**Hand-over note: long-reach handling robot**

The customer moves crates and machined parts of up to 100 kg between pallets and machines that stand far apart. They want a floor-mounted, general-purpose six-axis industrial robot arm. The control cabinet is a separate job.

**Work**
- Payload 100 kg, reach 3500 mm from the first axis to the tool face.
- Load moments at the wrist: 746 Nm about axes 4 and 5, 368 Nm about axis 6.
- Repeatability 0.2 mm.

| Axis | Travel | Speed |
|---|---|---|
| 1, turning on the floor | ±160° | 85°/s |
| 2, upper arm from upright | 75° forward, 30° back | 70°/s |
| 3, forearm from square to the upper arm | 85° up, 80° down | 70°/s |
| 4, forearm roll | ±180° | 82°/s |
| 5, wrist bend | ±95° | 99°/s |
| 6, tool roll | ±360° | 124°/s |

**Site**
- Mass 1350 kg, which is what the floor and the crane are planned for.
- Supply 380 V three-phase, 24.3 kVA.
- Dust and splashing water, IP54.
- The floor plates are already in: eight M24 anchors, at the corners of a 720 x 560 mm and a 560 x 720 mm rectangle about one centre.
- It is moved about the plant by a truck with forks of 100 x 40 mm.

**Tools**
- The existing grippers fit a face with six M8 threads on a 140 mm circle, a 50 mm centring recess, and two opposite 8 mm pin holes on the same circle, 15° on from a thread.

**Business**
- 300 a year. A middle-priced product: cost matters, but a stopped line costs the customer more.
- Their own fitters must be able to replace wearing parts at planned stops.

Processes and suppliers are open.

---

## What 100 kg at 3.5 m asks of the joints

I set the shoulder 400 mm out from axis 1, the upper arm at 1200 mm, and the forearm at 1666 mm to the wrist centre, 250 mm above the elbow. The tool face lies 260 mm further on. With J2 at its 75° limit the reach is 400 + 1200 sin 75° + √(1926² + 250²) = 3501 mm.

The payload alone, with its centre 760 mm from the wrist's as the 746 Nm allow, loads J2 with 981 N × 3.60 m = 3.5 kNm. With the links I estimate up to 10.3 kNm. J3 holds 746 Nm + 981 N × 1.666 m = 2.4 kNm of load, and about 1.7 kNm of links.

| Axis | Must hold, Nm | Drive gives, rated Nm | What sets it |
|---|---|---|---|
| J1 | no weight | 3950 | 35 Nm × 141 × 0.8 |
| J2 | 4890 after balancing (estimate) | 4900 | reducer |
| J3 | 4100 (estimate) | 4780 | 35 Nm × 171 × 0.8 |
| J4 | about 790 with the wrist's own weight | 900 | 7.5 Nm × 151 × 0.8 |
| J5 | about 790 with the wrist's own weight | 784 | reducer |
| J6 | 368 | 375 | 4.5 Nm × 105 × 0.8 |

Every axis has a servo motor with brake and absolute encoder, and a cycloidal reducer whose own bearings carry the joint. J4's bearings see an estimated tilting moment of 3.0 kNm against 5.7 allowed.

## Carrying the arm's weight at J2

| Choice | Taken | Alternative | Why it loses |
|---|---|---|---|
| J2 support | spring balancer | drive alone | 10.3 kNm is twice the reducer's 4.9 |
| | | counterweight | 6.9 kNm at 0.7 m behind J2 needs 1000 kg |
| J3 drive | motor at the elbow | motor at the shoulder, with a parallel rod | 165° of travel ends 7.5° from dead centre, with 13% of the lever left |
| J5 motor | across the forearm, with a belt | in line with J5 | it would stand 220 mm out of the wrist's side |
| J5, J6 motors | at the wrist | at the elbow, with nested shafts | saves 14 kg at the wrist, but adds shafts and bevel gears whose play reaches the tool |

The balancer swings on trunnions and pulls a pin 240 mm behind J2. With the arm upright it is at dead centre and pulls 11.4 kN. At 75° the rod has come out 216 mm, so three nested springs of 80 N/mm together pull about 29 kN. The lever is then 239 mm: 6.9 kNm. That leaves the drive 3.4 kNm at full reach; other poses leave it up to an estimated 4.89.

The inner spring is slender and runs on an acetal sleeve. The other two are short enough to stand by themselves.

## Twelve leads through a turning base

J1 has a hollow reducer with an 80 mm sleeve, and an offset motor drives its centre gear. Leads looped round the outside would sweep the floor area and snag.

The leads are gripped at the sleeve's foot and again above the turret's deck, 597 mm apart. So ±160° becomes 160° / 0.597 m = 268°/m. Ordinary ±180°/m cable would fail here; I specify torsion cable for ±360°/m.

Eight leads go on up the arm in a split conduit. Four of them end at couplings inside the elbow box, and from these four more run through J4's hollow reducer to the wrist.

## Joints that must not slip, and stops

The upper arm is held to each reducer by 18 M12 and 6 M16. The M12 alone, at 60 kN each, hold 18 × 60 × 0.15 × 0.112 = 18 kNm by friction, over J2's peak of 12.25. At the forearm's neck eight M8 at 24 kN hold 2.6 kNm, only 7% over J4's peak of 2.45, at an assumed friction of 0.15. The joint must be worked out with the load's bending and tried for slip, and given more screws if it falls short. Diamond pins set the angle beside each link's pilot and carry no torque.

J1's stop is a soft steel bar, met at 172°. The drive's peak gives 9850 Nm / 0.317 m = 31 kN; at the bar's tip that is 31 kN × 89 mm / 10,125 mm³ = 273 MPa, still elastic. A run-in at full speed bends the bar, and it is replaced. J2 meets polyurethane buffers at 78° and 33°, J3 at 82° and 88°. J2's are meant for a slow overrun, not for a run-in at full speed, and J3's aren't sized for one either. All of them and the shoulder stop must be sized for the loaded arm at 70°/s, since a broken stop could let it fall; that may take more room than the 2° to 3° beyond the travel.

## Iron near the floor, aluminium toward the tool

At 300 a year, patterns for sand casting pay, while permanent moulds of this size hardly would. Weldments would need much fitting and stress relief for shapes that are mostly housings.

| Pieces | Material | Process | What it asks of the shape |
|---|---|---|---|
| Base, turret, upper arm, elbow housing | ductile iron | sand cast, seats milled | 1.3° draft, core openings, 4 mm on seats |
| Forearm tube, wrist carrier, wrist housing, belt cover | aluminium A356-T6 | sand cast, machined | washers under the joint screws; iron would weigh 2.6 times as much, up to 3 m from J2 |
| J1 and J4 gears | 16MnCr5 | hobbed, hardened | hubs below the tooth root |
| Tool flange, pins, pulleys, piston | C45 | turned | round shapes |
| Sheet covers, brackets | S235 | laser cut, bent | one bend where possible |
| Balancer tube and ends | S235 | turned or cut; tube welded, then honed | bore finished last |
| Shoulder stop, J1 dog | S355 | milled | flat blanks |
| Conduit clamps, spring guide | acetal | machined | thick sections |
| Zero marks | stainless 304 | laser cut, engraved | flat |

Motors, reducers, plain bushes, bearings, seals, belt, connectors and leads are bought. The springs are coiled to order.

## Building it, and getting back in

1. The base stands on a raised frame, open underneath. J1's reducer, the turret and its motor go on.
2. J2's drive, the upper arm and its stop follow.
3. The balancer's springs are closed under a press. The balancer is then hung in, with the arm upright.
4. The elbow goes on with both its drives, then the forearm, then the wrist, built and belt-tensioned on a bench.
5. The leads go up the bare sleeve with their plugs on. Gland, clamps and conduit close round them afterwards.

A worn harness therefore comes out without lifting the turret off the base. But its gland is reached from below, so the robot must first be unbolted from the floor and raised. The encoder battery has its own cover outside the connector plate, apart from the 380 V.

## Verdict against the brief

| Target | Verdict |
|---|---|
| Reach 3500 mm | met: 3501 mm |
| Payload 100 kg | to be tested: J2 has 10 Nm in hand on an estimate, less than the springs' scatter. Its balance must first be worked out from weighed links and measured springs, and the springs or the reducer changed if it falls short |
| Wrist moments | J4 met on rated torque, 900 Nm against about 790. J6's 375 Nm against 368 rest on an assumed efficiency of 0.8; below 368 / (4.5 × 105) = 0.78, to be measured, it needs a stronger motor. J5 is to be confirmed by weighing the wrist: its motor gives 7.5 Nm × 81 × 40/24 × 0.8 = 810 Nm, and the reducer's 784 is a rating for life, of which a lasting 790 would still leave (784 / 790)^(10/3) = 97%. The tilting load on J5's and J6's bearings is to be confirmed too |
| Travel | met; the stops of J1 to J3 lie outside it, while J4 to J6 have no hard stops and rely on the control |
| Speed | to be tested: J1 to J3 need 2000 rpm, and their motors give rated power at 1500. At that power J3 has 35 × 1500/2000 × 171 × 0.8 = 3590 Nm, under its 4100, so the motor's overload curve must cover the rest, or the motor must grow |
| Repeatability 0.2 mm | to be tested |
| Mass 1350 kg | missed: about 1430 kg. The iron castings must lose 80 kg and whatever stronger stops on J2 and J3 add, and their stiffness and J2's balance be worked out anew. The parts are weighed before the planned crane lifts a robot |
| 380 V, 24.3 kVA | to be tested: the motors add up to 23.5 kW before losses, but don't all work at full power together |
| IP54 | intended for motors, plugs, the elbow's couplings, grease rooms and belt room, to be tested; missed by the base's cable room, which drains through the floor, and by the elbow box, whose cover has no gasket. J1's and J4's sleeves open into these rooms, so gaskets alone wouldn't close them. The elbow's couplings are therefore bought to IP67 at both ends. The backs of the base's two connectors must still be sealed to IP54 themselves, and the drain stays |
| Floor anchors | met: eight 26 mm holes |
| Tool face | met: six M8 on a 140 mm circle, a 50 mm recess, and two opposite 8 mm pin holes 15° on from a thread |
| Forks 100 x 40 mm | met in size: pockets 110 x 94 mm; balance on the truck to be tested. Before any lift, a folded pose with the centre of mass between the pockets' ends must be worked out. As the pockets are only 200 mm long, the forks must also be wedged in them, or braking could tip the robot |
| Wearing parts replaced on site | met for the J1 dog, for the J5 belt and the encoder battery behind their own covers, and for the balancer springs where a press is at hand; missed for the J1 harness, which needs the robot unbolted and raised. Its gland must go in and come undone from above instead, with a long key down the sleeve, and the leads be drawn in through the connector opening; this is to be tried on a mock-up |
| Middle price | not costed: prices for the drives and castings at 300 a year must be asked for |

Weak spots that stay open:

- **Balancer springs.** They reach an estimated 740 MPa at full reach. They must be peened and preset, their fatigue life worked out, and the first pack cycled.
- **Harness.** It depends on the ±360°/m grade. The first one is cycled through ±160°.
- **Shoulder stop.** It just reaches yield at J2's peak torque and is inspected after any run-in. It is reamed together with its arm, so a spare is reamed anew.
- **Reducer seats of J1 and J4.** With 0.04 mm of play they must be gauged one by one.
- **Castings.** The first elbow housings, upper arms and belt covers are X-rayed for voids.

Open points, not yet in the model that follows:

- **Hold up release:** J2's stop, balance and buffers, J3's buffers and its torque at full speed, J6's torque, the neck joint's grip, the tilting load on J5's and J6's bearings, the mass, the balance on the forks, the sealing, and the way to J1's gland.

design.py (build123d, millimetres) builds the pieces and their assembly, and ends with product, the parts list, where each made piece names the folder of its shop programs. Its other words: bodies: what moves as one, the first standing still; joins: how the copies of a body hold; joints: a tree, each at 0 in the pose drawn; loops: pins that close a linkage; couples: gears, screws, belts and cables; springs: their two ends; cables: drawn only; order: each copy with the way it comes from, and how far; show: about six seconds of the product at work; stands: false if it is held, hung or bolted down; mounted: what a wall, door or bench holds; yearly: how many are made in a year; spec: the ratings, loads, sizes and flows of such a product; drives: what moves each axis; tools: tool points with their payload; tolerances: datums, sizes and fits that matter, by piece. Part 1 of 6:

FILE: design.py
"""Six-axis industrial arm: 100 kg payload, 3500 mm reach. The forearm points to -y."""

import functools
import math
from typing import NamedTuple

from build123d import *


# ---- Axes
SHOULDER_OUT, SHOULDER_UP = 400, 621.5
ARM_LENGTH = 1200
FOREARM_SIDE, FOREARM_UP = -135, 250
FOREARM_LENGTH, FLANGE_OUT = 1666, 260

# Origins of the links; the base and the turret stand on the robot's own origin.
GROUND = Location()
SHOULDER = Pos(0, -SHOULDER_OUT, SHOULDER_UP)
ELBOW = SHOULDER * Pos(0, 0, ARM_LENGTH)
WRIST = ELBOW * Pos(FOREARM_SIDE, -FOREARM_LENGTH, FOREARM_UP)

# ---- Shop sizes
STOCK = 4  # on the machined faces of castings
DRAFT = 1.3
FLAT_CORNER = 10
EDGE_BREAK = 0.4  # on the cut edges that a hand meets
DRILL_POINT = math.tan(math.radians(31))  # of a 118 degree drill, for each mm of radius
PILOT_PLAY = 0.04  # comes off every spigot
GASKET, GASKET_GAP = 2, 1.6  # free and fitted
PITCH = {3: 0.5, 4: 0.7, 5: 0.8, 6: 1, 8: 1.25, 10: 1.5, 12: 1.75, 16: 2, 20: 2.5}
TAP_DRILL = {3: 2.5, 4: 3.3, 5: 4.2, 6: 5, 8: 6.8, 10: 8.5, 12: 10.2, 16: 14, 20: 17.5}
CLEARANCE = {3: 3.4, 4: 4.5, 5: 5.5, 6: 6.6, 8: 9, 10: 11, 12: 13.5, 16: 17.5}
COUNTERBORE = {4: 8, 5: 10, 6: 11, 8: 15, 10: 18, 12: 20, 16: 26}
WASHER, WASHER_THICK = {6: (6.4, 12), 8: (8.4, 16), 10: (10.5, 20), 12: (13, 24)}, {6: 1.6, 8: 1.6, 10: 2, 12: 2.5}  # ISO 7089, under the screws that bear on aluminium, plastic or slots
SEAL_WASHER = (16.7, 24, 1.5)  # under the screws that pass through J1's grease
DOWEL_LENGTH = {8: 20, 10: 24, 12: 28, 20: 50}  # in holes reamed H7; the plain ones, at the shoulder's stops, are hardened, ISO 8734 m6
# A diamond pin's head is ground under size and relieved to two lands, so that it gives 0.26 either way toward the pilot
DIAMOND_PLAY, DIAMOND_LANDS, DIAMOND_FLATS = 0.08, 1 / 8, 30  # mm, share of the diameter, degrees
DIAMOND_PRESS, DOWEL_PRESS = 0.02, 0.015  # its shank is p6, a plain pin m6
CAP_HEAD = {3: (5.5, 2.5), 4: (7, 3), 5: (8.5, 4), 6: (10, 5), 8: (13, 6), 10: (16, 8), 12: (18, 10), 16: (24, 14)}  # ISO 4762: head, key
CUT = Mode.SUBTRACT


def up(z, x=0, y=0):
    return Plane((x, y, z), (1, 0, 0), (0, 0, 1))


def down(z, x=0, y=0):
    return Plane((x, y, z), (1, 0, 0), (0, 0, -1))


def right(x, y=0, z=0):
    return Plane((x, y, z), (0, 1, 0), (1, 0, 0))


def left(x, y=0, z=0):
    return Plane((x, y, z), (0, -1, 0), (-1, 0, 0))


def front(y, x=0, z=0):
    return Plane((x, y, z), (1, 0, 0), (0, -1, 0))


def rear(y, x=0, z=0):
    return Plane((x, y, z), (-1, 0, 0), (0, 1, 0))


def flipped(plane):
    return Plane(plane.origin, -plane.x_dir, -plane.z_dir)


def shifted(plane, u=0, v=0, turn=0):
    return Plane(plane.location * Pos(u, v) * Rot(0, 0, turn))


def polar(r, angle):
    return r * math.cos(math.radians(angle)), r * math.sin(math.radians(angle))


def ring(pcd, count, start=0):
    return [polar(pcd / 2, start + 360 * k / count) for k in range(count)]


def corners(u, v):
    return [(u, v), (-u, v), (-u, -v), (u, -v)]


def box(u0, u1, v0, v1, r=0):
    return [(u0, v0, r), (u1, v0, r), (u1, v1, r), (u0, v1, r)]


CENTRE = [(0, 0)]


# ---- Machined features. Each lies on a plane whose z points out of the metal.
class Bore(NamedTuple):
    """A round seat or spot face, with its floor on the plane."""
    plane: Plane
    d: float
    depth: float
    cored: float = 0  # open already to this diameter
    lead: float = 0  # chamfer at the mouth: the seat is a fit


class Flat(NamedTuple):
    """A milled pad, with its floor on the plane."""
    plane: Plane
    length: float
    width: float
    depth: float = STOCK + 1
    open: bool = False  # free all round
    corner: float = FLAT_CORNER


class Holes(NamedTuple):
    """Drilled holes, with their mouths on the plane."""
    plane: Plane
    spots: list
    d: float
    depth: float
    tapped: float = 0  # depth of the thread
    counterbore: float = 0
    sunk: float = 0
    through: bool = False
    reamed: bool = False


class Bolts(NamedTuple):
    """A set of screws, with their heads bearing on the plane."""
    size: int
    length: float
    plane: Plane
    spots: list
    grip: float
    frame: Location = GROUND
    standard: str = "ISO4762"

    def clear(self, sunk=0, plane=None, grip=None):
        return Holes((plane or self.plane).offset(sunk), self.spots, CLEARANCE[self.size], (grip or self.grip) + sunk,
                     counterbore=COUNTERBORE[self.size] if sunk else 0, sunk=sunk, through=True)

    def tapped(self, through=0, plane=None):
        thread = through or math.ceil(self.length - self.grip + 2 * PITCH[self.size])
        return Holes(plane or self.plane.offset(-self.grip), self.spots, self.size, through or thread + math.ceil(2 * PITCH[self.size]), thread, through=bool(through))

    def places(self):
        return [self.frame * self.plane.location * Pos(*spot) for spot in self.spots]


class Dowels(NamedTuple):
    """Pins that stand half in each of two pieces, across the plane. Beside a pilot they are diamond pins, whose lands bear round the axis only."""
    d: int
    plane: Plane
    spots: list
    frame: Location = GROUND
    head: int = 0  # the side of the plane that the diamond lies on

    @property
    def reach(self):
        return DOWEL_LENGTH[self.d] / 2 + 1

    def below(self, plane=None):
        return Holes(plane or self.plane, self.spots, self.d, self.reach, reamed=True)

    def above(self):
        return Holes(flipped(self.plane), [(-u, v) for u, v in self.spots], self.d, self.reach, reamed=True)

    def places(self):
        stand = Rot(180 if self.head < 0 else 0, 0, 0) * Pos(0, 0, -DOWEL_LENGTH[self.d] / 2)
        return [self.frame * self.plane.location * Pos(u, v) * Rot(0, 0, math.degrees(math.atan2(v, u)) if self.head else 0) * stand for u, v in self.spots]


def seen_from(at, feature):
    """A feature in the frame of a piece that stands on the plane at."""
    return feature._replace(plane=Plane(at.location.inverse() * feature.plane.location))


def plug_hole(plane, depth, size=10):
    """A grease way, tapped for its plug."""
    return Holes(plane, CENTRE, size, depth, 13, through=True)


def outline(points, plane=Plane.XY):
    """A sketch through (u, v) or (u, v, corner radius)."""
    with BuildSketch(plane) as sketch:
        Polygon(*[p[:2] for p in points], align=None)
        for u, v, *r in points:
            if r and r[0]:
                fillet(sketch.vertices().sort_by_distance((u, v, 0))[0], r[0])
    return sketch.sketch


def slab(points, plane, z0, z1, mode=Mode.ADD):
    return extrude(outline(points, plane.offset(z0)), z1 - z0, dir=plane.z_dir, mode=mode)


def turned(profile, plane=Plane.XY, mode=Mode.ADD):
    """Revolves (radius, height[, corner radius]) about the plane's z."""
    return revolve(outline(profile, Plane(plane.origin, plane.x_dir, -plane.y_dir)), Axis(plane.origin, plane.z_dir), mode=mode)


def rod(d, plane, z0, z1, spots=CENTRE, mode=Mode.ADD):
    with BuildSketch(plane.offset(z0)) as sketch:
        with Locations(*spots):
            Circle(d / 2)
    return extrude(sketch.sketch, z1 - z0, dir=plane.z_dir, mode=mode)


def slot(d, plane, u0, u1):
    with BuildSketch(plane) as sketch:
        with Locations(((u0 + u1) / 2, 0)):
            SlotCenterToCenter(u1 - u0, d)
    return sketch.sketch


def tube(bore, d, z0, z1, edge=0):
    """The profile of a ring with chamfered outer edges."""
    r = d / 2
    outer = [(r - edge, z0), (r, z0 + edge), (r, z1 - edge), (r - edge, z1)] if edge else [(r, z0), (r, z1)]
    return [(bore / 2, z0), *outer, (bore / 2, z1)]


def cutters(feature):
    """The room that a bore, a flat or a set of holes takes out."""
    f = feature
    if isinstance(f, Flat):
        return [slab(box(-f.length / 2, f.length / 2, -f.width / 2, f.width / 2, f.corner), f.plane, 0, f.depth, Mode.PRIVATE)]
    if isinstance(f, Bore):
        r = f.d / 2
        mouth = [(r, f.depth - f.lead), (r + f.lead, f.depth)] if f.lead else [(r, f.depth)]
        return [turned([(0, 0), (r, 0), *mouth, (0, f.depth)], f.plane, Mode.PRIVATE)]
    r = (TAP_DRILL[f.d] if f.tapped else f.d) / 2
    profile = [(r, -f.depth), (0, -f.depth - (0 if f.through else r * DRILL_POINT)), (0, 0)]
    if f.sunk:
        profile += [(f.counterbore / 2, 0), (f.counterbore / 2, -f.sunk), (r, -f.sunk)]
    elif 0 < f.tapped < f.depth:
        profile += [(f.d / 2, 0), (f.d / 2, -f.tapped), (r, -f.tapped)]
    else:
        profile = [(f.d / 2, -f.depth), *profile[1:], (f.d / 2, 0)]
    hole = turned(profile, mode=Mode.PRIVATE)
    return [f.plane.location * Pos(*spot) * hole for spot in f.spots]


def machine(*features):
    """Cuts the features from the piece that is being built: first the seats, then the holes."""
    for kinds in ((Bore, Flat), Holes):
        rooms = [room for f in features if isinstance(f, kinds) for room in cutters(f)]
        if rooms:
            add(rooms, mode=CUT)


def race(bearing):
    """Where a ball bearing's inner ring ends."""
    return round(bearing[0] + 0.32 * (bearing[1] - bearing[0]), 1)


def relief(bearing):
    """The bore behind a shoulder that touches the outer ring only."""
    return round((race(bearing) + bearing[1]) / 2)


def every(setups):
    return [feature for features in setups.values() for feature in features]


ENCODER_SOCKET = (16, 0.75)  # 8 poles; no power plug goes on it


class Motor(NamedTuple):
    name: str
    frame: float
    length: float
    pilot: float
    pcd: float
    screw: int
    shaft: float
    stub: float
    key: float
    end_screw: int
    socket: float
    kg: float
    shoulder: float = 5
    encoder_side: float = 0  # degrees round from the power socket

    @property
    def couplings(self):
        """Diameter and pitch of the power socket's thread and of the encoder socket's."""
        return (self.socket, 1), ENCODER_SOCKET

    @property
    def flange(self):
        return round(self.frame / 9)

    @property
    def sockets(self):
        """Where the power plug and the encoder plug bear."""
        return [Plane(Rot(0, 0, side) * rear(self.frame / 2 + 8, 0, -round(part * self.length)).location) for part, side in ((0.55, 0), (0.82, self.encoder_side))]

    def bolts(self, plane, length, frame):
        return Bolts(self.screw, length, flipped(plane).offset(self.flange), ring(self.pcd, 4, 45), self.flange, frame)


LARGE_MOTOR = Motor("AC servo motor 5.5 kW 35 Nm 380 V, 180 frame, with 24 V brake and absolute encoder", 180, 330, 114.3, 200, 12, 35, 79, 10, 12, 28, 32, encoder_side=90)
SHOULDER_MOTOR = Motor("AC servo motor 7.5 kW 48 Nm 380 V, 180 frame, with 24 V brake and absolute encoder", 180, 455, 114.3, 200, 12, 35, 79, 10, 12, 28, 41)
WRIST_MOTOR = Motor("AC servo motor 1.9 kW 7.5 Nm 380 V, 110 frame, with 24 V brake and absolute encoder", 110, 220, 95, 130, 8, 19, 55, 6, 6, 18, 8)
FLANGE_MOTOR = Motor("AC servo motor 1.2 kW 4.5 Nm 380 V, 110 frame, with 24 V brake and absolute encoder", 110, 170, 95, 130, 8, 19, 55, 6, 6, 18, 6)


class Reducer(NamedTuple):
    """Its input side lies at z = 0, its output face at z = width."""
    name: str
    ratio: float
    flange: float
    body: float
    output: float
    width: float
    seat: float
    thick: float
    sun: float
    cranks: int
    kg: float
    spigot_ring: tuple  # the O-rings that come with it: bore, cord
    face_ring: tuple
    nose: float = 10

    @property
    def crank_circle(self):
        return self.output / 2 + self.sun / 2

    @property
    def ring_level(self):
        return max(self.seat - 8, 3.5)

    def level(self, part):
        return round(part * self.width)

    def dowels(self, at, frame, case, output):
        """One in the case's flange and one in the output face, each (diameter, radius, angle); with the pilots they set the link's angle."""
        return [Dowels(d, at.offset(level), [polar(r, angle)], frame, head) for level, head, (d, r, angle) in ((self.seat, 1, case), (self.width, -1, output))]


J1_REDUCER = Reducer("hollow cycloidal reducer size 500C, 39:1, 4900 Nm", 39, 520, 440, 400, 150, 70, 30, 120, 3, 154, (434, 4), (384, 4))
J2_REDUCER = J3_REDUCER = Reducer("cycloidal reducer size 500, 171:1, 4900 Nm", 171, 325, 284, 256, 140, 55, 30, 26, 3, 57, (279, 3), (36, 3))
J4_REDUCER = Reducer("hollow cycloidal reducer size 240 with roller main bearings, 48:1, 1620 Nm, tilting moment 5700 Nm", 48, 256, 212, 192, 110, 28, 72, 55, 3, 29, (209, 2), (174, 3))
J5_REDUCER = Reducer("cycloidal reducer size 80, 81:1, 784 Nm", 81, 189, 160, 136, 74, 30, 18, 16, 2, 9.3, (155, 3), (26, 3))
J6_REDUCER = Reducer("cycloidal reducer size 40, 105:1, 412 Nm", 105, 190, 160, 136, 76, 36, 18, 16, 2, 9.3, (155, 3), (26, 3))


class GearPair(NamedTuple):
    module: float
    pinion: int
    wheel: int
    face: float
    backlash: float

    @property
    def centres(self):
        return self.module * (self.pinion + self.wheel) / 2


J1_GEARS = GearPair(2.5, 26, 94, 26, 0.15)
J4_GEARS = GearPair(1.5, 26, 82, 16, 0.1)
GEAR_FLOAT = 0.2  # end play of a centre gear between its two bearings

# ---- J1 and base
BASE_FOOT_R, BASE_TOP_R, BASE_HEIGHT, BASE_LIFT = 310, 283, 210, 8
FOOT_TIP, FOOT_WIDTH, FOOT_HEIGHT = 500, 184, 52
ANCHOR_LONG, ANCHOR_SHORT, ANCHOR_HOLE = 720, 560, 26  # for M24 anchors
ANCHORS = corners(ANCHOR_LONG / 2, ANCHOR_SHORT / 2) + corners(ANCHOR_SHORT / 2, ANCHOR_LONG / 2)
FORK_IN, FORK_OUT, FORK_LENGTH, FORK_LOW, FORK_HIGH, FORK_WALL = 280, 404, 200, 62, 184, 14  # 110 clear, for forks of 100 x 40
BOX_FACE, BOX_WIDTH, BOX_TOP, BOX_RIM = 402, 270, 196, 20
BOX_MIDDLE = (BOX_TOP + BASE_LIFT) / 2
BASE_FLOOR = 90  # underside of the grease well
J1_SLEEVE_D, J1_SLEEVE_BORE, J1_SLEEVE_LENGTH = 90, 80, 274
J1_SLEEVE_AT = up(BASE_FLOOR - 6)
J1_AT = up(115)
J1_SEAT = J1_AT.origin.Z + J1_REDUCER.seat
J1_OUTPUT = J1_AT.origin.Z + J1_REDUCER.width
NOTCHES, NOTCH_WIDTH, NOTCH_DEPTH = 20, 26, 18
J1_CASE = Bolts(16, 55, up(J1_SEAT + J1_REDUCER.thick), ring(486, NOTCHES), J1_REDUCER.thick)
J1_DOWELS = J1_REDUCER.dowels(J1_AT, GROUND, (12, 243, 9), (12, 170, 79))
COVER_SHEET = 3
FLOOR_COVER = Bolts(5, 12, down(BASE_LIFT - COVER_SHEET), ring(594, 6), COVER_SHEET, standard="ISO7380")
PANEL = rear(BOX_FACE, 0, BOX_MIDDLE)
PANEL_AT, PANEL_SHEET = PANEL.offset(GASKET_GAP), 6
PANEL_SCREWS = Bolts(6, 16, PANEL_AT.offset(PANEL_SHEET), corners(125, 60) + [(0, 84), (0, -84)], PANEL_SHEET + GASKET_GAP)
# The harness is clipped to a shelf on the connector plate and comes out to the rear with it
SHELF_SHEET, SHELF_BEND, SHELF_WIDTH, SHELF_REACH, SHELF_LEG = 3, 3, 110, 96, 21
SHELF_AT = front(PANEL_AT.origin.Y, -57.5, 35)
SHELF_TOP = SHELF_AT.origin.Z + SHELF_SHEET
SHELF_SCREWS = Bolts(5, 8, SHELF_AT.offset(SHELF_SHEET), [(-27.5, 14), (27.5, 14)], SHELF_SHEET)
CLIP_Y, CLIP_BAND, CLIP_WIDTH, CLIP_TAB = 318, 2, 15, 9
CLIPS = {"power": (32, up(SHELF_TOP, -85, CLIP_Y)), "signal": (22, up(SHELF_TOP, -30, CLIP_Y))}  # bore, place
CLIP_SCREWS = [Bolts(5, 8, at.offset(CLIP_BAND), [(bore / 2 + CLIP_TAB, 0)], CLIP_BAND) for bore, at in CLIPS.values()]
LUG_SPOT, LUG_THICK, LUG_LENGTH, LUG_BARREL = (57.5, 62), 1.5, 19, 6
LUGS = [rear(350, 98, 140), shifted(flipped(shifted(PANEL_AT, *LUG_SPOT)), turn=180)]  # on the base, on the plate
EARTH_SCREWS = [Bolts(6, 8, at.offset(LUG_THICK), CENTRE, LUG_THICK) for at in LUGS]
# J1's fixed stop is cast solid on the base's front: a tapered lug with a horn, whose milled flanks the turret's dog meets either way
HORN_REACH, HORN_TIP, HORN_TAPER, HORN_LOW, HORN_FOOT, HORN_TOP, HORN_MET = 334, 40, 33, 122, 197, 219, 172
HORN_FLANK = Plane((HORN_TIP / 2, -HORN_REACH, 0), polar(1, 90 - HORN_TAPER), polar(1, -HORN_TAPER))
BASE_PLUG = Plane(shifted(HORN_FLANK, 36, 153).location * Rot(-15, 0, 0)).offset(-1.5)  # its way falls to the floor of the grease well

# ---- Turret and J2
SKIRT_R, SKIRT_LOW, SKIRT_HIGH, NECK_R = 300, 222, 255, 250
DECK_LOW, DECK, DECK_NOSE, DECK_FRONT, DECK_REAR = 300, 335, -322, -203, 250
HUB_R, DRUM_BACK, DRUM_FACE = 195, -55, 115
DECK_CEILING, J1_BOSS, J1_PAD = 318, 355, 366
J1_MOTOR_AT = down(J1_PAD, -J1_GEARS.centres)
J1_GEAR_AT = shifted(J1_AT, turn=90)
J1_WHEEL_AT = J1_GEAR_AT.offset(174)
J1_BEARING, J1_BEARING_AT = (120, 150, 16), up(320)  # 61824
J1_INNER_BEARING_AT = up(J1_OUTPUT - J1_BEARING[2])  # the second, in the carrier, takes the gear's weight
J1_SEAL = (J1_SLEEVE_D, 110, 12)
J1_LAND = 100  # the shoulder under the seal is milled clear of the sleeve
J1_SPOT_FACE = DECK - 2
J1_OUT = Bolts(16, 100, up(J1_SPOT_FACE + SEAL_WASHER[2]), [polar(170, 11.25 * k) for k in (*range(-12, 6), *range(9, 13))], J1_SPOT_FACE + SEAL_WASHER[2] - J1_OUTPUT)
J1_MOTOR = LARGE_MOTOR.bolts(J1_MOTOR_AT, 35, GROUND)
J1_WHEEL = Bolts(6, 25, J1_WHEEL_AT.offset(J1_GEARS.face - 8), ring(148, 6), J1_GEARS.face - 8)
J2_AT = right(DRUM_FACE - J2_REDUCER.seat, -SHOULDER_OUT, SHOULDER_UP)
J2_OUTPUT = J2_AT.origin.X + J2_REDUCER.width
J2_MOTOR_AT = Plane((DRUM_BACK, -SHOULDER_OUT, SHOULDER_UP), (0, 0, -1), (1, 0, 0))
J2_CASE = Bolts(12, 50, J2_AT.offset(J2_REDUCER.seat + J2_REDUCER.thick), ring(304, 16, 11.25), J2_REDUCER.thick)
J2_MOTOR = SHOULDER_MOTOR.bolts(J2_MOTOR_AT, 35, GROUND)
J2_DOWELS = J2_REDUCER.dowels(J2_AT, GROUND, (10, 152, 0), (12, 100, 210))
STOP_R, STOP_SIDE, STOP_THICK, STOP_FRONT, STOP_BACK = 250, 72, 45, 53, 36  # angles from upright
BUFFER_D, BUFFER_HEIGHT, BUFFER_SIDE, BUFFER_FRONT, BUFFER_REAR = 40, 25, 92, 227, 15  # met at 78 degrees forward and 33 back
BUFFER_SEATS = [Plane(SHOULDER.position + Vector(BUFFER_SIDE, *polar(STOP_R, angle)), (1, 0, 0), (0, *polar(1, angle + turn))) for angle, turn in ((BUFFER_FRONT, -90), (BUFFER_REAR, 90))]
BUFFER_SCREWS = [Bolts(8, 25, seat.offset(12), CENTRE, 12) for seat in BUFFER_SEATS]
# The rear buffer stands on a block of its own, which goes on after the turret's screws below it
ANVIL_FOOT, ANVIL_WIDTH, ANVIL_THICK, ANVIL_LOW = 200, 45, 70, -62
ANVIL_AT = rear(ANVIL_FOOT - SHOULDER_OUT, BUFFER_SIDE, SHOULDER_UP)
ANVIL_SCREWS = Bolts(16, 55, ANVIL_AT.offset(28), [(0, 28), (0, -44)], 28)
ANVIL_DOWEL = Dowels(20, ANVIL_AT, [(0, -8)])
# J1's dog is a soft bar that hangs from a slot at the turret's rear. It springs back from the drive's peak torque. In a run-in at full speed and reach (3.5 kJ)
# it bends by 30 degrees under the slot, at 6.8 kN m and under 100 kN, halts J1 within 8 degrees, and is then replaced
DOG_WIDTH, DOG_THICK, DOG_LOW, DOG_PLAY = 45, 30, 201, 0.2
HOLDER_WIDTH, HOLDER_ROOT, HOLDER_FACE, HOLDER_LOW, HOLDER_TOP = 136, 268, 338, 290, 370
DOG_AT = rear(SKIRT_R + 2, 0, (HOLDER_LOW + HOLDER_TOP) / 2)
DOG_SCREWS = Bolts(12, 50, DOG_AT.offset(DOG_THICK), [(0, -6), (0, 24)], DOG_THICK)

# ---- Balancer
BALANCER_SIDE, TRUNNION_Y, EAR_GAP, EAR_THICK, EAR_TOP, EAR_BLEND = 160, 344, 254, 37, 700, 36
EAR_FACE = BALANCER_SIDE + EAR_GAP / 2 + EAR_THICK
PIN_BACK, PIN_D, EYE_WIDTH, FORK_GAP, FORK_SPAN = 240, 30, 35, 40, 84
TRUNNION = Vector(BALANCER_SIDE, TRUNNION_Y, SHOULDER_UP)
ROD_PIN = Vector(BALANCER_SIDE, PIN_BACK - SHOULDER_OUT, SHOULDER_UP)  # at dead centre with the arm upright; the cylinder then lies level
BALANCER = Plane(TRUNNION, (1, 0, 0), ROD_PIN - TRUNNION)
ROD_REACH = (ROD_PIN - TRUNNION).length
PIN_HEAD, PIN_LENGTH = (54, 8), FORK_SPAN - 2
PIN_AT = right(BALANCER_SIDE - FORK_SPAN / 2 + PIN_LENGTH, PIN_BACK)
PIN_SCREWS = Bolts(6, 20, PIN_AT.offset(PIN_HEAD[1]), ring(42, 2, 90), PIN_HEAD[1], SHOULDER)
TRUNNION_PAD = 2
TRUNNION_SEATS = [right(EAR_FACE + TRUNNION_PAD, TRUNNION_Y, SHOULDER_UP), left(2 * BALANCER_SIDE - EAR_FACE - TRUNNION_PAD, TRUNNION_Y, SHOULDER_UP)]
TRUNNION_CAP_D, TRUNNION_CAP, TRUNNION_SHANK, TRUNNION_D = 145, 12, 60, 40
TRUNNION_SCREWS = [Bolts(10, 30, seat.offset(TRUNNION_CAP), ring(118, 4), TRUNNION_CAP) for seat in TRUNNION_SEATS]
SHELL_D, SHELL_BORE, SHELL_BACK, SHELL_FRONT, END_PLATE, END_SQUARE = 216, 200, -240, 345, 20, 224
BOSS_D, BOSS_FOOT, BOSS_END = 60, 104, 120
BUSH_D, BUSH_LENGTH, BUSH_FLANGE, END_PLAY = 44, 16, (53, 2), 0.3  # the flanges run on the pins' shoulders, 5 clear of the ears
SPRING_LENGTH, SPRING_STEP = 580, 3  # each spring sits a step further forward than the one round it, and is centred by it
# Outside, wire, active coils, free length, hand
SPRINGS = {"Outer spring": (194, 21, 12, 780, "right"), "Middle spring": (148, 18, 15.4, 675, "left"), "Inner spring": (106, 13, 21.5, 700, "right")}
# Their ends are ground. Peened and preset, they work at 740 MPa at most and keep the coil gaps of EN 13906. The outer and the middle one are under 5.2 diameters long and can't buckle.
# The slender inner one runs, greased, on a sleeve that the piston carries; what stands out beyond the sleeve is 3.6 diameters long.
SPRING_GUIDE_D, SPRING_GUIDE_BORE, SPRING_GUIDE_LENGTH, SPRING_GUIDE_PCD = 78, 41, 280, 62
PLATE_BACK = SHELL_FRONT + END_PLATE
PLATE_FRONT = PLATE_BACK + END_PLATE
PISTON_FACE, PISTON_THICK, PISTON_NOSE = PLATE_BACK + SPRING_STEP - SPRING_LENGTH, 20, 32
SPRING_GUIDE_AT = up(PISTON_FACE + PISTON_NOSE)
SPRING_GUIDE_SCREWS = Bolts(6, 50, flipped(SPRING_GUIDE_AT).offset(34), ring(SPRING_GUIDE_PCD, 2, 90), 34, BALANCER.location)
ROD_D, ROD_THREAD, EYE_SHANK, EYE_FOOT, EYE_D, EYE_BUSH_D = 40, 20, 104, 60, 76, 38  # off the robot the eye's foot rests on the gland and holds the preload
GLAND_D, GLAND_SPIGOT, GLAND_IN, GLAND_OUT, GUIDE_LENGTH, WIPER = 76, 56, 28, 12, 30, (ROD_D, 50, 7)
END_SCREWS = Bolts(10, 35, BALANCER.offset(PLATE_FRONT), corners(98, 70) + corners(70, 98), END_PLATE)

# ---- Upper arm, from the shoulder
ELBOW_R = 176
ARM_WAIST = [(138, 225), (121, 400), (114, 650), (113, 870), (124, 1010)]  # half width, height
ARM_OUTSIDE = [(236, -230), (290, -101), (322, 0), (358, 160), (374, 330), (374, 530), (353, 730), (324, 880), (281, 1050), (238, 1200), (178, 1410)]
ARM_INSIDE = [(192, -230), (195, 0), (203, 220), (220, 400), (222, 530), (210, 730), (190, 880), (163, 1020), (142, 1200), (134, 1410)]
ARM_WALL, ARM_EDGE = 13, 16
LOWER_SEAM, LOWER_FLOOR, LOWER_RECESS = DRUM_FACE + 2, 236, 335
UPPER_SEAM, UPPER_FLOOR, UPPER_RECESS = 115, 182, 296
J3_AT = right(12)
J3_OUTPUT = J3_AT.origin.X + J3_REDUCER.width
CLUSTERS = (30, 150, 270)
SMALL_CLUSTER = [polar(112, c + 11 * (k - 2.5)) for c in CLUSTERS for k in range(6)]
LARGE_CLUSTER = [polar(84, c + k) for c in CLUSTERS for k in (-10, 10)]
J2_SMALL = Bolts(12, 55, right(LOWER_FLOOR), SMALL_CLUSTER, LOWER_FLOOR - J2_OUTPUT, SHOULDER)
J2_LARGE = Bolts(16, 60, right(LOWER_FLOOR), LARGE_CLUSTER, LOWER_FLOOR - J2_OUTPUT, SHOULDER)
J3_SMALL = Bolts(12, 50, right(UPPER_FLOOR, 0, ARM_LENGTH), SMALL_CLUSTER, UPPER_FLOOR - J3_OUTPUT, SHOULDER)
J3_LARGE = Bolts(16, 55, right(UPPER_FLOOR, 0, ARM_LENGTH), LARGE_CLUSTER, UPPER_FLOOR - J3_OUTPUT, SHOULDER)
HUB_DISH = 12
ARM_PLUGS = [right(LOWER_FLOOR - HUB_DISH), right(UPPER_FLOOR - HUB_DISH, 0, ARM_LENGTH)]  # to the bores of the two carriers
JACK_HOLES = [right(LOWER_FLOOR, 0, 100), right(UPPER_FLOOR, 0, ARM_LENGTH + 100)]  # plugged; a screw in one pushes the arm off its spigot
STOP_AT = left(STOP_SIDE + STOP_THICK)
STOP_SCREWS = Bolts(16, 55, STOP_AT.offset(STOP_THICK - 17), [polar(STOP_R, 90 + a) for a in (5, 13, 21)], STOP_THICK - 17, SHOULDER)
STOP_DOWELS = Dowels(20, STOP_AT, [polar(STOP_R, 90 + a) for a in (-3, 29)], SHOULDER)  # 138 apart, they take the blow; both are reamed through stop and arm together
BLOCK_SEATS = [front(-12, 92, 956), rear(42, 92, 956)]  # elbow buffers, met at 82 degrees down and 88 up
BLOCK_SIZE = (36, 66, 21)
BLOCK_SCREWS = [Bolts(6, 20, seat.offset(10), [(0, 18), (0, -18)], 10, SHOULDER) for seat in BLOCK_SEATS]

# ---- Conduit and its clamps: it is fast in its two fittings and slides in the ring and three clamps; the fourth clamp guides the harness over J1, and the fifth grips it in a rubber liner
CONDUIT_D, LEAD_HOLE = 42.5, 46  # divisible corrugated conduit NW 36, closed round the leads; the holes at its ends pass a motor plug
CLAMP_WIDTH, CLAMP_HEIGHT, SADDLE, CLAMP_CAP, CLAMP_PITCH, CLAMP_GAP = 74, 34, 48, 29, 58, 0.6
BUNDLE_D, LINER_D, LINER_LIP = 36, 44, 3
FOOT_PLATE, FOOT_RISE, FOOT_PITCH = 8, 31, 56
CLAMP_SPOTS = [(CLAMP_PITCH / 2, 0), (-CLAMP_PITCH / 2, 0)]
FOOT_SPOTS = [(FOOT_PITCH / 2, FOOT_RISE), (-FOOT_PITCH / 2, FOOT_RISE)]
CONDUIT_LOW = 396
ARM_PADS = [right(378, 0, 250), right(370, 0, 860)]
EAR_PAD = shifted(right(EAR_FACE, 150, CONDUIT_LOW), turn=90)
ARM_FEET = [Bolts(8, 20, pad.offset(FOOT_PLATE), FOOT_SPOTS, FOOT_PLATE, SHOULDER) for pad in ARM_PADS]
ARM_FOOT_THROUGH = 23  # the lower foot's holes run through the wall into the arm's hollow
EAR_FOOT = Bolts(8, 20, EAR_PAD.offset(FOOT_PLATE), FOOT_SPOTS, FOOT_PLATE)
BRACKET_SHEET, BRACKET_BEND = 6, 8
HUB_BRACKET_AT = right(UPPER_FLOOR, -55, ARM_LENGTH - 12)
HUB_SHEET, HUB_BEND = 8, 10
HUB_STRIP, HUB_FOOT, HUB_REACH, HUB_LEAN, HUB_RISE, HUB_CLAMP, HUB_PITCH = 36, 56, 132, 11, 108, 67, 56
HUB_SIDE, HUB_NECK = -HUB_BRACKET_AT.origin.Y, 28
HUB_UPRIGHT = Plane((0, -HUB_SHEET, HUB_REACH), (1, 0, 0), (0, *polar(1, 90 - HUB_LEAN)))
HUB_PAD = Plane(HUB_BRACKET_AT.location * shifted(HUB_UPRIGHT, HUB_SIDE, HUB_CLAMP).location)
HUB_PLATE_SCREWS = Bolts(8, 20, HUB_PAD.offset(FOOT_PLATE), [(0, HUB_PITCH / 2), (0, -HUB_PITCH / 2)], FOOT_PLATE, SHOULDER)
HUB_SCREWS = Bolts(6, 16, HUB_BRACKET_AT.offset(HUB_SHEET), [(0, -32), (0, -46)], HUB_SHEET, SHOULDER)
HARNESS_AT = up(J1_BOSS, 0, SADDLE)
HARNESS_FOOT, HARNESS_RISE, HARNESS_CLAMP = 40, 56, 37
HARNESS_SCREWS = Bolts(6, 16, HARNESS_AT.offset(BRACKET_SHEET), [(-14, 31), (14, 31)], BRACKET_SHEET)
# J1's twelve leads twist along its axis, between a gland in the sleeve's foot and the lined clamp, which a bracket on the inner ear holds over the motor's top
HARNESS_GLAND_FLANGE, HARNESS_GLAND_PLATE, HARNESS_GLAND_RUBBER, HARNESS_GLAND_SPOTS = 96, 5, 30, corners(15, 25)
HARNESS_GLAND_SWELL = 0.4  # its screws swell the rubber against the leads and the sleeve's bore
EAR_BRACKET_AT, EAR_BRACKET_FOOT, EAR_BRACKET_TIE = up(EAR_TOP - 1, 0, SADDLE), 240, (-26, 100)
EAR_BRACKET_SCREWS = Bolts(6, 16, EAR_BRACKET_AT.offset(BRACKET_SHEET), [(BALANCER_SIDE - (EAR_GAP + EAR_THICK) / 2, v) for v in (170, 230)], BRACKET_SHEET)
LINER_AT = up(EAR_BRACKET_AT.origin.Z + HARNESS_CLAMP)
WRAP_AT, WRAP_BORE, WRAP_D, WRAP_LENGTH = J1_SLEEVE_AT.offset(HARNESS_GLAND_RUBBER + HARNESS_GLAND_PLATE), 39, 42, 590
OUTLET_AT, OUTLET_SHEET = right(EAR_FACE, 366, CONDUIT_LOW), 6
OUTLET_SCREWS = Bolts(8, 20, OUTLET_AT.offset(OUTLET_SHEET), [(-92, 18), (-92, -18)], OUTLET_SHEET)
FITTING_D, FITTING_FLANGE, FITTING_SPOTS = 58, 7, [(0, 38), (0, -38)]
FITTING_RISE = FOOT_PLATE + SADDLE - OUTLET_SHEET
GUARD_AT = right(EAR_FACE, 0, 447)
GUARD_LENGTH, GUARD_WIDTH, GUARD_HEIGHT, GUARD_FOOT = 62, 54, 66, 13
GUARD_SCREWS = Bolts(8, 30, GUARD_AT.offset(GUARD_FOOT + WASHER_THICK[8]), [(-16, 17), (-16, -17)], GUARD_FOOT + WASHER_THICK[8])

# ---- Elbow housing, from the elbow
ELBOW_BACK, ELBOW_FACE, ELBOW_WALL, RIB_FACE, RIB_LEFT = -120, 110, 45, -275, -252
BARREL_R, COLLAR_FACE, BULKHEAD, ELBOW_REAR = 126, -328, -248, 28
J3_SEAT = J3_AT.origin.X + J3_REDUCER.seat
J3_MOTOR_AT = Plane((-88, 0, 0), (0, -1, 0), (1, 0, 0))  # sunk into the drum
J3_CASE = Bolts(12, 50, right(J3_SEAT + J3_REDUCER.thick), ring(304, 16, 11.25), J3_REDUCER.thick, ELBOW)
J3_MOTOR = LARGE_MOTOR.bolts(J3_MOTOR_AT, 35, ELBOW)
J3_DOWELS = J3_REDUCER.dowels(J3_AT, ELBOW, (10, 152, 0), (12, 100, 210))
J4_AT = Plane((FOREARM_SIDE, -430, FOREARM_UP), (0, 0, -1), (0, 1, 0))
J4_OUTPUT = J4_AT.origin.Y + J4_REDUCER.width
J4_MOTOR_AT = Plane((FOREARM_SIDE - J4_GEARS.centres, BULKHEAD, FOREARM_UP), (0, 0, -1), (0, -1, 0))
J4_PAD_CORNER = 14  # the motor's pad is full round its four screws, and is faced out to the corners of the flange
J4_GEAR_AT = shifted(J4_AT, turn=90)
J4_WHEEL_AT = J4_GEAR_AT.offset(J4_REDUCER.width + 19)
J4_BEARING, J4_BEARING_AT = (55, 72, 9), J4_AT.offset(J4_REDUCER.width + 44)  # 61811
J4_INNER_BEARING_AT = J4_AT.offset(J4_REDUCER.width - J4_BEARING[2])  # the second, in the carrier
J4_SLEEVE_D, J4_SLEEVE_BORE, J4_SLEEVE_LENGTH = 40, 34, 216
J4_SEAL = (J4_SLEEVE_D, 52, 7)
J4_HOLD = Bolts(10, 110, flipped(J4_AT.offset(J4_REDUCER.level(0.14))), [polar(77, c + k) for c in CLUSTERS for k in (-20, 0, 20)],
                J4_REDUCER.width - J4_REDUCER.level(0.14), ELBOW)
J4_MOTOR = WRIST_MOTOR.bolts(J4_MOTOR_AT, 25, ELBOW)
J4_DOWELS = J4_REDUCER.dowels(J4_AT, ELBOW, (10, 117, 0), (10, 77, 210))
J4_WHEEL = Bolts(5, 16, J4_WHEEL_AT.offset(J4_GEARS.face - 6), ring(80, 6), J4_GEARS.face - 6, ELBOW)
ELBOW_BOX = [(-294, 177, 8), (-22, 177, 8), (-22, 335, 30), (-86, 372, 30), (-294, 372, 60)]
ELBOW_ROOM = [(-280, 187, 6), (-152, 187), (-144, 190), (-60, 190, 20), (-37, 225, 20), (-37, 285, 30), (-92, 348, 30), (-178, 348, 30), (-228, 314, 10), (-280, 314, 6)]
ELBOW_COVER_AT = front(ELBOW_REAR)
ELBOW_COVER = Bolts(5, 12, flipped(ELBOW_COVER_AT).offset(COVER_SHEET), [(287, 200), (262, 335), (135, 360), (46, 322), (36, 191), (135, 183.5)], COVER_SHEET, ELBOW)
INLET_AT, INLET_SHEET = Plane((-62, -32, 360), (0, 1, 0), (0.5, 0, math.sqrt(0.75))), 6
INLET_SCREWS = Bolts(5, 16, INLET_AT.offset(INLET_SHEET), corners(42, 27), INLET_SHEET, ELBOW)
INLET_FITTING = Bolts(6, 12, shifted(INLET_AT, turn=90).offset(INLET_SHEET + FITTING_FLANGE), FITTING_SPOTS, FITTING_FLANGE, ELBOW)
# The four wrist leads, which twist in J4, end at couplings on a rack. It is screwed to the box's wall, just inside the opening, and stays when the cover comes off
RACK_SHEET, RACK_BEND, RACK_WIDTH, RACK_REACH, RACK_FOOT, RACK_PITCH = 4, 4, 42, 220, 46, 45
RACK_AT, RACK_WALL = right(ELBOW_ROOM[0][0], -2, 252), ELBOW_ROOM[0][0] - ELBOW_BOX[0][0]
RACK_SCREWS = Bolts(5, 20, flipped(RACK_AT).offset(RACK_WALL), [(0, 17), (0, 37)], RACK_WALL, ELBOW)
RACK_FACE = shifted(down(RACK_AT.origin.Z, RACK_AT.origin.X, RACK_AT.origin.Y), RACK_REACH - 15)
COUPLINGS = {kind: (size, [(-k * RACK_PITCH, 0) for k in places]) for kind, size, places in (("Power", 17, (1, 2)), ("Encoder", 12, (0, 3)))}  # thread, spots of J5's and J6's
COUPLING_REACH, COUPLING_NUT = 24, 3
RIB_POCKETS = [(-241, -199, 72, 170), (-186, -139, 2, 170), (-124, -72, -62, 170), (-54, 33, -58, 40), (-54, 33, 56, 224)]
ELBOW_PLUGS = [left(ELBOW_BACK - STOCK, 0, -128), up(396, FOREARM_SIDE, -302),
               Plane((FOREARM_SIDE, -285, FOREARM_UP), (0, 1, 0), (-1, 0, 1)).offset(BARREL_R - 2)]

# ---- Forearm tube, from the black ring forward
FOREARM_AT = front(J4_AT.origin.Y + J4_REDUCER.seat, FOREARM_SIDE, FOREARM_UP)
FOREARM_TUBE, FOREARM_WALL, NECK_PILOT, CARRIER_NECK_R = 748, 10, 150, 101
FOREARM_SKIN = [(128, 44, 8), (107, 100, 60), (82, 694, 15), (CARRIER_NECK_R, 716, 6)]
FOREARM_FLOOR = (38, 54, 62)  # the bulkhead's two faces and the end of its boss
FOREARM_FLANGE, NECK_FLANGE, FOREARM_PCD, NECK_PCD = 42, 24, 234, 183
SCALLOPS = [a + k for a in range(0, 360, 90) for k in (30, 60)]
FOREARM_SCREWS = Bolts(10, 60, FOREARM_AT.offset(FOREARM_FLANGE + WASHER_THICK[10]), [polar(FOREARM_PCD / 2, a) for a in SCALLOPS], FOREARM_FLANGE + WASHER_THICK[10], ELBOW)
CARRIER_END = FOREARM_LENGTH + FOREARM_AT.origin.Y - FOREARM_TUBE
# The neck's flange is full round the washers. At 24 kN a screw they press with 175 MPa, and the joint holds 2630 N m by friction, over J4's peak.
NECK_SCREWS = Bolts(8, 45, rear(CARRIER_END + NECK_FLANGE + WASHER_THICK[8]), ring(NECK_PCD, 8, 22.5), NECK_FLANGE + WASHER_THICK[8], WRIST)
NECK_DOWEL = Dowels(10, rear(CARRIER_END), [polar(88, 270)], WRIST, -1)

# ---- Wrist carrier and J5, from the wrist's centre
CHEEK_R, CHEEK_LENGTH, CHEEK_INSIDE, CHEEK_OUTSIDE, CARRIER_SIDE = 106, 346, -111, -208, 123
POCKET_R, POCKET_FRONT, POCKET_FLOOR, MOTOR_WALL = 79, 260, -156, -178.5
J5_AT = right(-174)
J5_SEAT = J5_AT.origin.X + J5_REDUCER.seat
J5_OUTPUT = J5_AT.origin.X + J5_REDUCER.width
BELT_PITCH, BELT_CENTRES, BELT_WIDTH, BELT_BACK = 8, 259.2, 20, 2.2  # HTD 8M, 776 long; it pulls 600 N at J5's peak
SMALL_PULLEY, LARGE_PULLEY, PULLEY_FACE, PULLEY_END = 24, 40, 22, -234
GROOVES = {SMALL_PULLEY: (3.53, 2.68, 11.3, 0.87), LARGE_PULLEY: (3.6, 2.63, 7, 1.02)}  # HTD 8M after ISO 13050: depth, floor radius, flank angle, tip radius
J5_MOTOR_AT = Plane((MOTOR_WALL, BELT_CENTRES, 0), (0, 0, 1), (-1, 0, 0))
J5_BEARING, J5_BEARING_AT = (20, 42, 12), right(CHEEK_OUTSIDE)  # two 6004
MOTOR_PLATE, MOTOR_PLATE_SIZE, BELT_TAKE_UP, RETAINER_SHEET = 10, (160, 166), 8, 2.5
TONGUE_WIDTH, TONGUE_END, TENSION_SEAT = 24, 156, 445  # a screw through the cheek's end draws the motor plate back by its tongue
TENSION_SCREW = Bolts(5, 45, rear(TENSION_SEAT, MOTOR_WALL - MOTOR_PLATE / 2), CENTRE, TENSION_SEAT - BELT_CENTRES - TONGUE_END, WRIST)
J5_CASE = Bolts(8, 35, right(J5_SEAT + J5_REDUCER.thick), ring(175, 16, 11.25), J5_REDUCER.thick, WRIST)
J5_CASE_THREAD, J5_CASE_DRILLED = 19, 21  # the holes end 3 clear of the cast grease room
J5_MOTOR = WRIST_MOTOR.bolts(J5_MOTOR_AT, 20, WRIST)
J5_DOWELS = J5_REDUCER.dowels(J5_AT, WRIST, (8, 87.5, 0), (12, 50, 90))
PLATE_SCREWS = Bolts(8, 30, left(MOTOR_WALL - MOTOR_PLATE - WASHER_THICK[8], BELT_CENTRES), corners(28, 70), MOTOR_PLATE + WASHER_THICK[8], WRIST)
RETAINER_SCREWS = Bolts(4, 10, left(CHEEK_OUTSIDE - RETAINER_SHEET), ring(124, 4), RETAINER_SHEET, WRIST)
BELT_COVER_R, BELT_COVER_HEIGHT, BELT_COVER_WALL, BELT_COVER_SEAT, BELT_COVER_BOSS = 103, 38, 6, 16, 17
BELT_COVER_AT = left(CHEEK_OUTSIDE - GASKET_GAP)
BELT_COVER = Bolts(5, 25, BELT_COVER_AT.offset(BELT_COVER_SEAT), [(94, 0), (-CHEEK_LENGTH - 94, 0), *[(-y, z) for y in (0, 173, CHEEK_LENGTH) for z in (94, -94)]],
                   BELT_COVER_SEAT + GASKET_GAP, WRIST)
LEAD_BRACKET_AT, LEAD_SHEET = shifted(up(-POCKET_R, 70, 345), turn=180), 3
LEAD_WIDTH, LEAD_FOOT, LEAD_RISE, LEAD_EYE = 44, 26, 135, 84
LEAD_SCREWS = Bolts(5, 16, LEAD_BRACKET_AT.offset(LEAD_SHEET), [(-12, 18), (12, 18)], LEAD_SHEET, WRIST)
CARRIER_PLUGS = [Plane((-172.5, 0, 0), (1, 0, 0), (0, *polar(1, a))).offset(CHEEK_R - 1) for a in (113, 247)]  # outside the belt room
J5_SEAL, J5_SEAL_AT = (25, 35, 4), left(-178.5)  # keeps the grease off the belt

J5_LAND, J5_LAND_DEPTH = 31, 6  # the shoulder behind the seal is milled clear of the shaft

# ---- Wrist housing, J6 and tool flange
NOSE_R, NOSE_FACE, WRIST_SEAT, WRIST_PLATE = 101, -186, -81, -78
OUTPUT_SPOTS = [(u, v) for u in (-45, 45) for v in (-29, 0, 29)]
J6_AT = front(NOSE_FACE + J6_REDUCER.seat)
J6_MOTOR_AT = Plane((0, WRIST_SEAT, 0), (0, 0, -1), (0, -1, 0))
J5_OUT = Bolts(12, 40, right(WRIST_PLATE + WASHER_THICK[12]), OUTPUT_SPOTS, WRIST_PLATE + WASHER_THICK[12] - J5_OUTPUT, WRIST)
J6_CASE = Bolts(8, 35, J6_AT.offset(J6_REDUCER.seat + J6_REDUCER.thick), ring(175, 16, 11.25), J6_REDUCER.thick, WRIST)
J6_MOTOR = FLANGE_MOTOR.bolts(J6_MOTOR_AT, 25, WRIST)
J6_DOWELS = J6_REDUCER.dowels(J6_AT, WRIST, (8, 87.5, 0), (12, 50, 90))
FLANGE_AT = front(NOSE_FACE - 2)
FLANGE_HEIGHT = FLANGE_OUT + FLANGE_AT.origin.Y
FLANGE_SEAT = J6_REDUCER.width - J6_REDUCER.seat - 2
FLANGE_RING, FLANGE_BORE, FLANGE_FACE_D, TOOL_PILOT, TOOL_PCD, TOOL_PIN = 43, 193, 162, 50, 140, 8
J6_OUT = Bolts(12, 35, FLANGE_AT.offset(FLANGE_SEAT + 20), OUTPUT_SPOTS, 20, WRIST)
WRIST_PLUGS = [right(NOSE_R, -138), down(-NOSE_R, 0, -138)]

# ---- Zero marks: a pair across each joint, with their lines in one when the joint stands at 0
MARK_SIZE, MARK_SPOTS, POINTER_REACH = (14, 26, 2), [(0, 8), (0, -8)], 95
J1_MARK, J2_MARK, J4_MARK, J5_MARK = -46, 108, SCALLOPS[3], CHEEK_R + 1  # a place beside the dog, two angles and a height
SHOULDER_MARK = Plane((0, 0, 0), (1, 0, 0), (0, *polar(1, J2_MARK))).offset(HUB_R + 1)
BARREL_MARK = Plane(FOREARM_AT.origin, (0, -1, 0), FOREARM_AT.from_local_coords(polar(1, J4_MARK)) - FOREARM_AT.origin)
MARKS = {  # link, its frame, the seat
    "J1": [("base", GROUND, shifted(up(BOX_TOP, J1_MARK, HOLDER_FACE + 8), turn=90)), ("turret", GROUND, shifted(rear(HOLDER_FACE, J1_MARK, HOLDER_LOW + 8), turn=-90))],
    "J2": [("turret", GROUND, Plane(SHOULDER * shifted(SHOULDER_MARK, DRUM_FACE - 8).location)), ("upper arm", SHOULDER, shifted(SHOULDER_MARK, LOWER_SEAM + 8))],
    "J3": [("upper arm", SHOULDER, up(ARM_LENGTH + ELBOW_R + 1, UPPER_SEAM + 8)), ("elbow", ELBOW, up(ELBOW_R + 1, ELBOW_FACE - 8))],
    "J4": [("elbow", ELBOW, shifted(BARREL_MARK, -POINTER_REACH + 2).offset(BARREL_R + 4)), ("forearm", ELBOW, shifted(BARREL_MARK, 11).offset(BARREL_R + 1))],
    "J5": [("forearm", WRIST, shifted(Plane((CHEEK_INSIDE, 0, J5_MARK), Vector(1, 0, math.tan(math.radians(DRAFT))), Vector(-math.tan(math.radians(DRAFT)), 0, 1)), -8)), ("wrist", WRIST, up(J5_MARK, CHEEK_INSIDE + 11))],
    "J6": [("wrist", WRIST, right(NOSE_R - 1, NOSE_FACE + 9)), ("flange", WRIST, right(NOSE_R - 1, NOSE_FACE - 11))],
}
MARK_SEATS = {axis: [seat for _, _, seat in pair] for axis, pair in MARKS.items()}
MARK_SCREWS = {axis: [Bolts(3, 6, seat.offset(MARK_SIZE[2]), MARK_SPOTS, MARK_SIZE[2], frame) for _, frame, seat in pair] for axis, pair in MARKS.items()}


def mark_pad(seat, low=-10, high=10):
    """A cast pad under a zero mark."""
    extrude(outline(box(low, high, -15, 15, 2), seat), 10, dir=-seat.z_dir, taper=-3)


# ---- Base
@functools.cache
def base_foot():
    with BuildPart() as foot:
        half, low = FOOT_WIDTH / 2, BASE_LIFT - STOCK
        extrude(outline([(240, -half), (FOOT_TIP, -half, 42), (FOOT_TIP, half, 42), (240, half)], up(low)), 90, taper=DRAFT)
        slab([(230, 82), (305, 82, 30), (405, FOOT_HEIGHT, 60), (520, FOOT_HEIGHT), (520, 120), (230, 120)], Plane.XZ, -100, 100, CUT)
        fillet([e for e in foot.edges() if e.bounding_box().min.Z > 40 and e.center().X > 241 and (abs(e.center().Y) > 50 or e.center().X > 490)], 6)
        extrude(outline([(318, -half), (318, half), (FOOT_TIP, half, 42), (FOOT_TIP, -half, 42)], up(low)), BASE_LIFT, taper=3)
        loft([outline([(-15, 45), (15, 45), (12, top, 5), (-12, top, 5)], right(r)) for r, top in ((270, 150), (425, 54))])
    return foot.part


def foot_rooms():
    """The feet are cored from the cable room."""
    tunnel = slab([(250, 24), (410, 22, 4), (410, 32, 4), (305, 60, 20), (250, 60)], Plane.XZ, -64, 64, Mode.PRIVATE)
    with BuildPart() as rooms:
        with PolarLocations(0, 4, 45):
            add(tunnel)
    return rooms.part


def connector_room():
    inside = BOX_WIDTH / 2 - BOX_RIM
    with BuildPart() as room:
        slab(box(-inside, inside, BASE_LIFT + BOX_RIM, BOX_TOP - BOX_RIM), Plane.XZ, -BOX_FACE - 10, -230)
        turned([(0, 82), (BASE_TOP_R + 3, 82, 8), (BASE_TOP_R + 3, BOX_TOP), (0, BOX_TOP)], mode=CUT)
        slab(box(-30, 12, -12, 12, 8), LUGS[0], -16, STOCK, CUT)  # pad for the earth lug
    return room.part


def stop_lug():
    root = HORN_FLANK.from_local_coords((100, 0))
    with BuildPart() as lug:
        slab([(-root.X, root.Y), (-HORN_TIP / 2, -HORN_REACH, 8), (HORN_TIP / 2, -HORN_REACH, 8), (root.X, root.Y)], Plane.XY, HORN_LOW, HORN_TOP)
        fillet(lug.edges().group_by(Axis.Z)[0].sort_by(Axis.Y)[:-1], 6)
    return lug.part


@functools.cache
def base_casting():
    low, well = BASE_LIFT - STOCK, J1_REDUCER.body / 2
    with BuildPart() as base:
        turned([(0, low), (BASE_FOOT_R, low), (BASE_TOP_R, BASE_HEIGHT + STOCK, 10), (0, BASE_HEIGHT + STOCK)])
        add(stop_lug())
        fillet(base.edges(Select.NEW), 4)
        with PolarLocations(0, 4, 45):
            add(base_foot())
        slab([(-BOX_WIDTH / 2, low), (BOX_WIDTH / 2, low), (BOX_WIDTH / 2, BOX_TOP, 12), (-BOX_WIDTH / 2, BOX_TOP, 12)], Plane.XZ, -BOX_FACE - STOCK, -230)
        # Cable room below, grease well above
        turned([(0, 0), (286, 0), (277, BASE_FLOOR, 20), (64, BASE_FLOOR, 3), (64, BASE_FLOOR - STOCK), (0, BASE_FLOOR - STOCK)], mode=CUT)
        for side in (1, -1):  # pockets for a fork truck
            slab(box(*sorted((268 * side, FORK_OUT * side)), FORK_LOW, FORK_HIGH, 14), Plane.XZ, -FORK_LENGTH / 2, FORK_LENGTH / 2)
            slab(box(*sorted(((FORK_IN - FORK_WALL) * side, FORK_IN * side)), FORK_LOW, BASE_FLOOR), Plane.XZ, -FORK_LENGTH / 2, FORK_LENGTH / 2)
            slab(box(*sorted((FORK_IN * side, (FORK_OUT - FORK_WALL) * side)), FORK_LOW + FORK_WALL, FORK_HIGH - FORK_WALL, 4), Plane.XZ, -112, 112, CUT)
        turned([(0, 108), (264, 108, 12), (264, 134, 8), (well - STOCK, 150, 4), (well - STOCK, J1_SEAT + STOCK), (258, J1_SEAT + STOCK, 3), (258, 220), (0, 220)], mode=CUT)
        rod(J1_SLEEVE_D - 2 * STOCK, Plane.XY, 0, 120, mode=CUT)
        add([foot_rooms(), connector_room()], mode=CUT)
    return base.part


BASE_CUTS = {
    "under": [*[Flat(shifted(shifted(down(0), turn=a), 410), 210, 210, open=True) for a in (45, 135, 225, 315)],
              Bore(down(BASE_LIFT), 626, BASE_LIFT, 560), Flat(down(BASE_LIFT, 0, 352), 300, 130, BASE_LIFT),
              Bore(down(BASE_FLOOR - 1), 132, 6, 70), Bore(down(110), J1_SLEEVE_D, 21, 80, 1), FLOOR_COVER.tapped()],
    "top": [Bore(up(BASE_HEIGHT), 590, HORN_TOP + 1 - BASE_HEIGHT, 510), Bore(up(J1_SEAT), J1_REDUCER.flange + 4, BASE_HEIGHT - J1_SEAT, 420),
            Bore(up(146), J1_REDUCER.body, J1_SEAT - 146, 430, 1), J1_CASE.tapped(), J1_DOWELS[0].below(),
            *[Flat(shifted(shifted(up(HORN_FOOT), turn=side * HORN_MET), 0, DOG_AT.origin.Y + DOG_THICK / 2), DOG_WIDTH, DOG_THICK + 28, HORN_TOP + 1 - HORN_FOOT) for side in (1, -1)],
            Holes(up(FOOT_HEIGHT + 7), ANCHORS, ANCHOR_HOLE, FOOT_HEIGHT + 7, counterbore=48, sunk=9.5, through=True)],
    "rear": [Flat(PANEL, BOX_WIDTH + 20, BOX_TOP + 14, open=True), PANEL_SCREWS.tapped(), Flat(shifted(LUGS[0], 5), 36, 36, corner=8), EARTH_SCREWS[0].tapped()],
    "jig": [Holes(BASE_PLUG.offset(3), CENTRE, 10, 95, 16, through=True), MARK_SCREWS["J1"][0].tapped()],
}


def make_base():
    with BuildPart() as base:
        add(base_casting())
        machine(*every(BASE_CUTS))
    return base.part


# ---- Turret
def about_shoulder(r, angle, corner=0):
    y, z = polar(r, angle)
    return y - SHOULDER_OUT, z + SHOULDER_UP, corner


def ear(front_edge, x0, x1):
    with BuildPart() as plate:
        slab([(258, DECK_LOW, 40), (470, EAR_TOP, 78), (142, EAR_TOP, 70), *front_edge], Plane.YZ, x0, x1)
        fillet([e for e in plate.edges() if e.bounding_box().size.X < 0.1], 5)
    return plate.part


@functools.cache
def gear_room():
    """Under the deck, round J1's output and gears."""
    case_top = J1_OUTPUT - J1_REDUCER.nose + 3
    with BuildPart() as room:
        turned([(0, 170), (272, 170), (272, SKIRT_LOW + NOTCH_DEPTH + 1, 5), (232, SKIRT_LOW + NOTCH_DEPTH + 1, 4), (232, DECK_CEILING, 8), (210, DECK_CEILING, 8),
                (210, case_top), (196, case_top), (196, J1_OUTPUT - STOCK), (152, J1_OUTPUT - STOCK), (152, DECK_CEILING, 8), (46, DECK_CEILING), (46, 380), (0, 380)])
        for start, end in ((218, 322), (38, 128)):  # under the shoulder and under the ears the bolt ring is solid with the neck
            with BuildSketch(up(case_top + 2)) as sector:
                Circle(240)
                Circle(200, mode=CUT)
                add(outline([(0, 0), polar(500, start), polar(500, end)]), mode=Mode.INTERSECT)
            extrude(sector.sketch, DECK_CEILING - case_top, mode=CUT)
        with BuildSketch(up(276)) as ribs:  # at the sides ribs join them
            with PolarLocations(218, 12, 15):
                Rectangle(40, 14)
        extrude(ribs.sketch, DECK_CEILING - 274, mode=CUT)
        with BuildSketch(up(case_top)) as gap:  # no bolts pass under the motor
            Circle(190)
            add(outline([(0, 0), polar(300, 143), polar(300, -143)]), mode=Mode.INTERSECT)
            Circle(100, mode=CUT)
        extrude(gap.sketch, DECK_CEILING + 10 - case_top)
        rod(76, J1_MOTOR_AT, -10, 60)
    return room.part


@functools.cache
def drum_room():
    """Round the J2 reducer, and down into the pedestal."""
    pilot = J2_REDUCER.body / 2
    with BuildPart() as room:
        turned([(0, DRUM_BACK - 30), (53, DRUM_BACK - 30), (53, -22), (165, -22, 20), (165, 66, 10), (pilot - STOCK, 80), (pilot - STOCK, 140), (0, 140)], right(0, -SHOULDER_OUT, SHOULDER_UP))
        slab([(-330, 364, 12), (-330, 500), (-480, 469)], Plane.YZ, -18, 62)
    return room.part
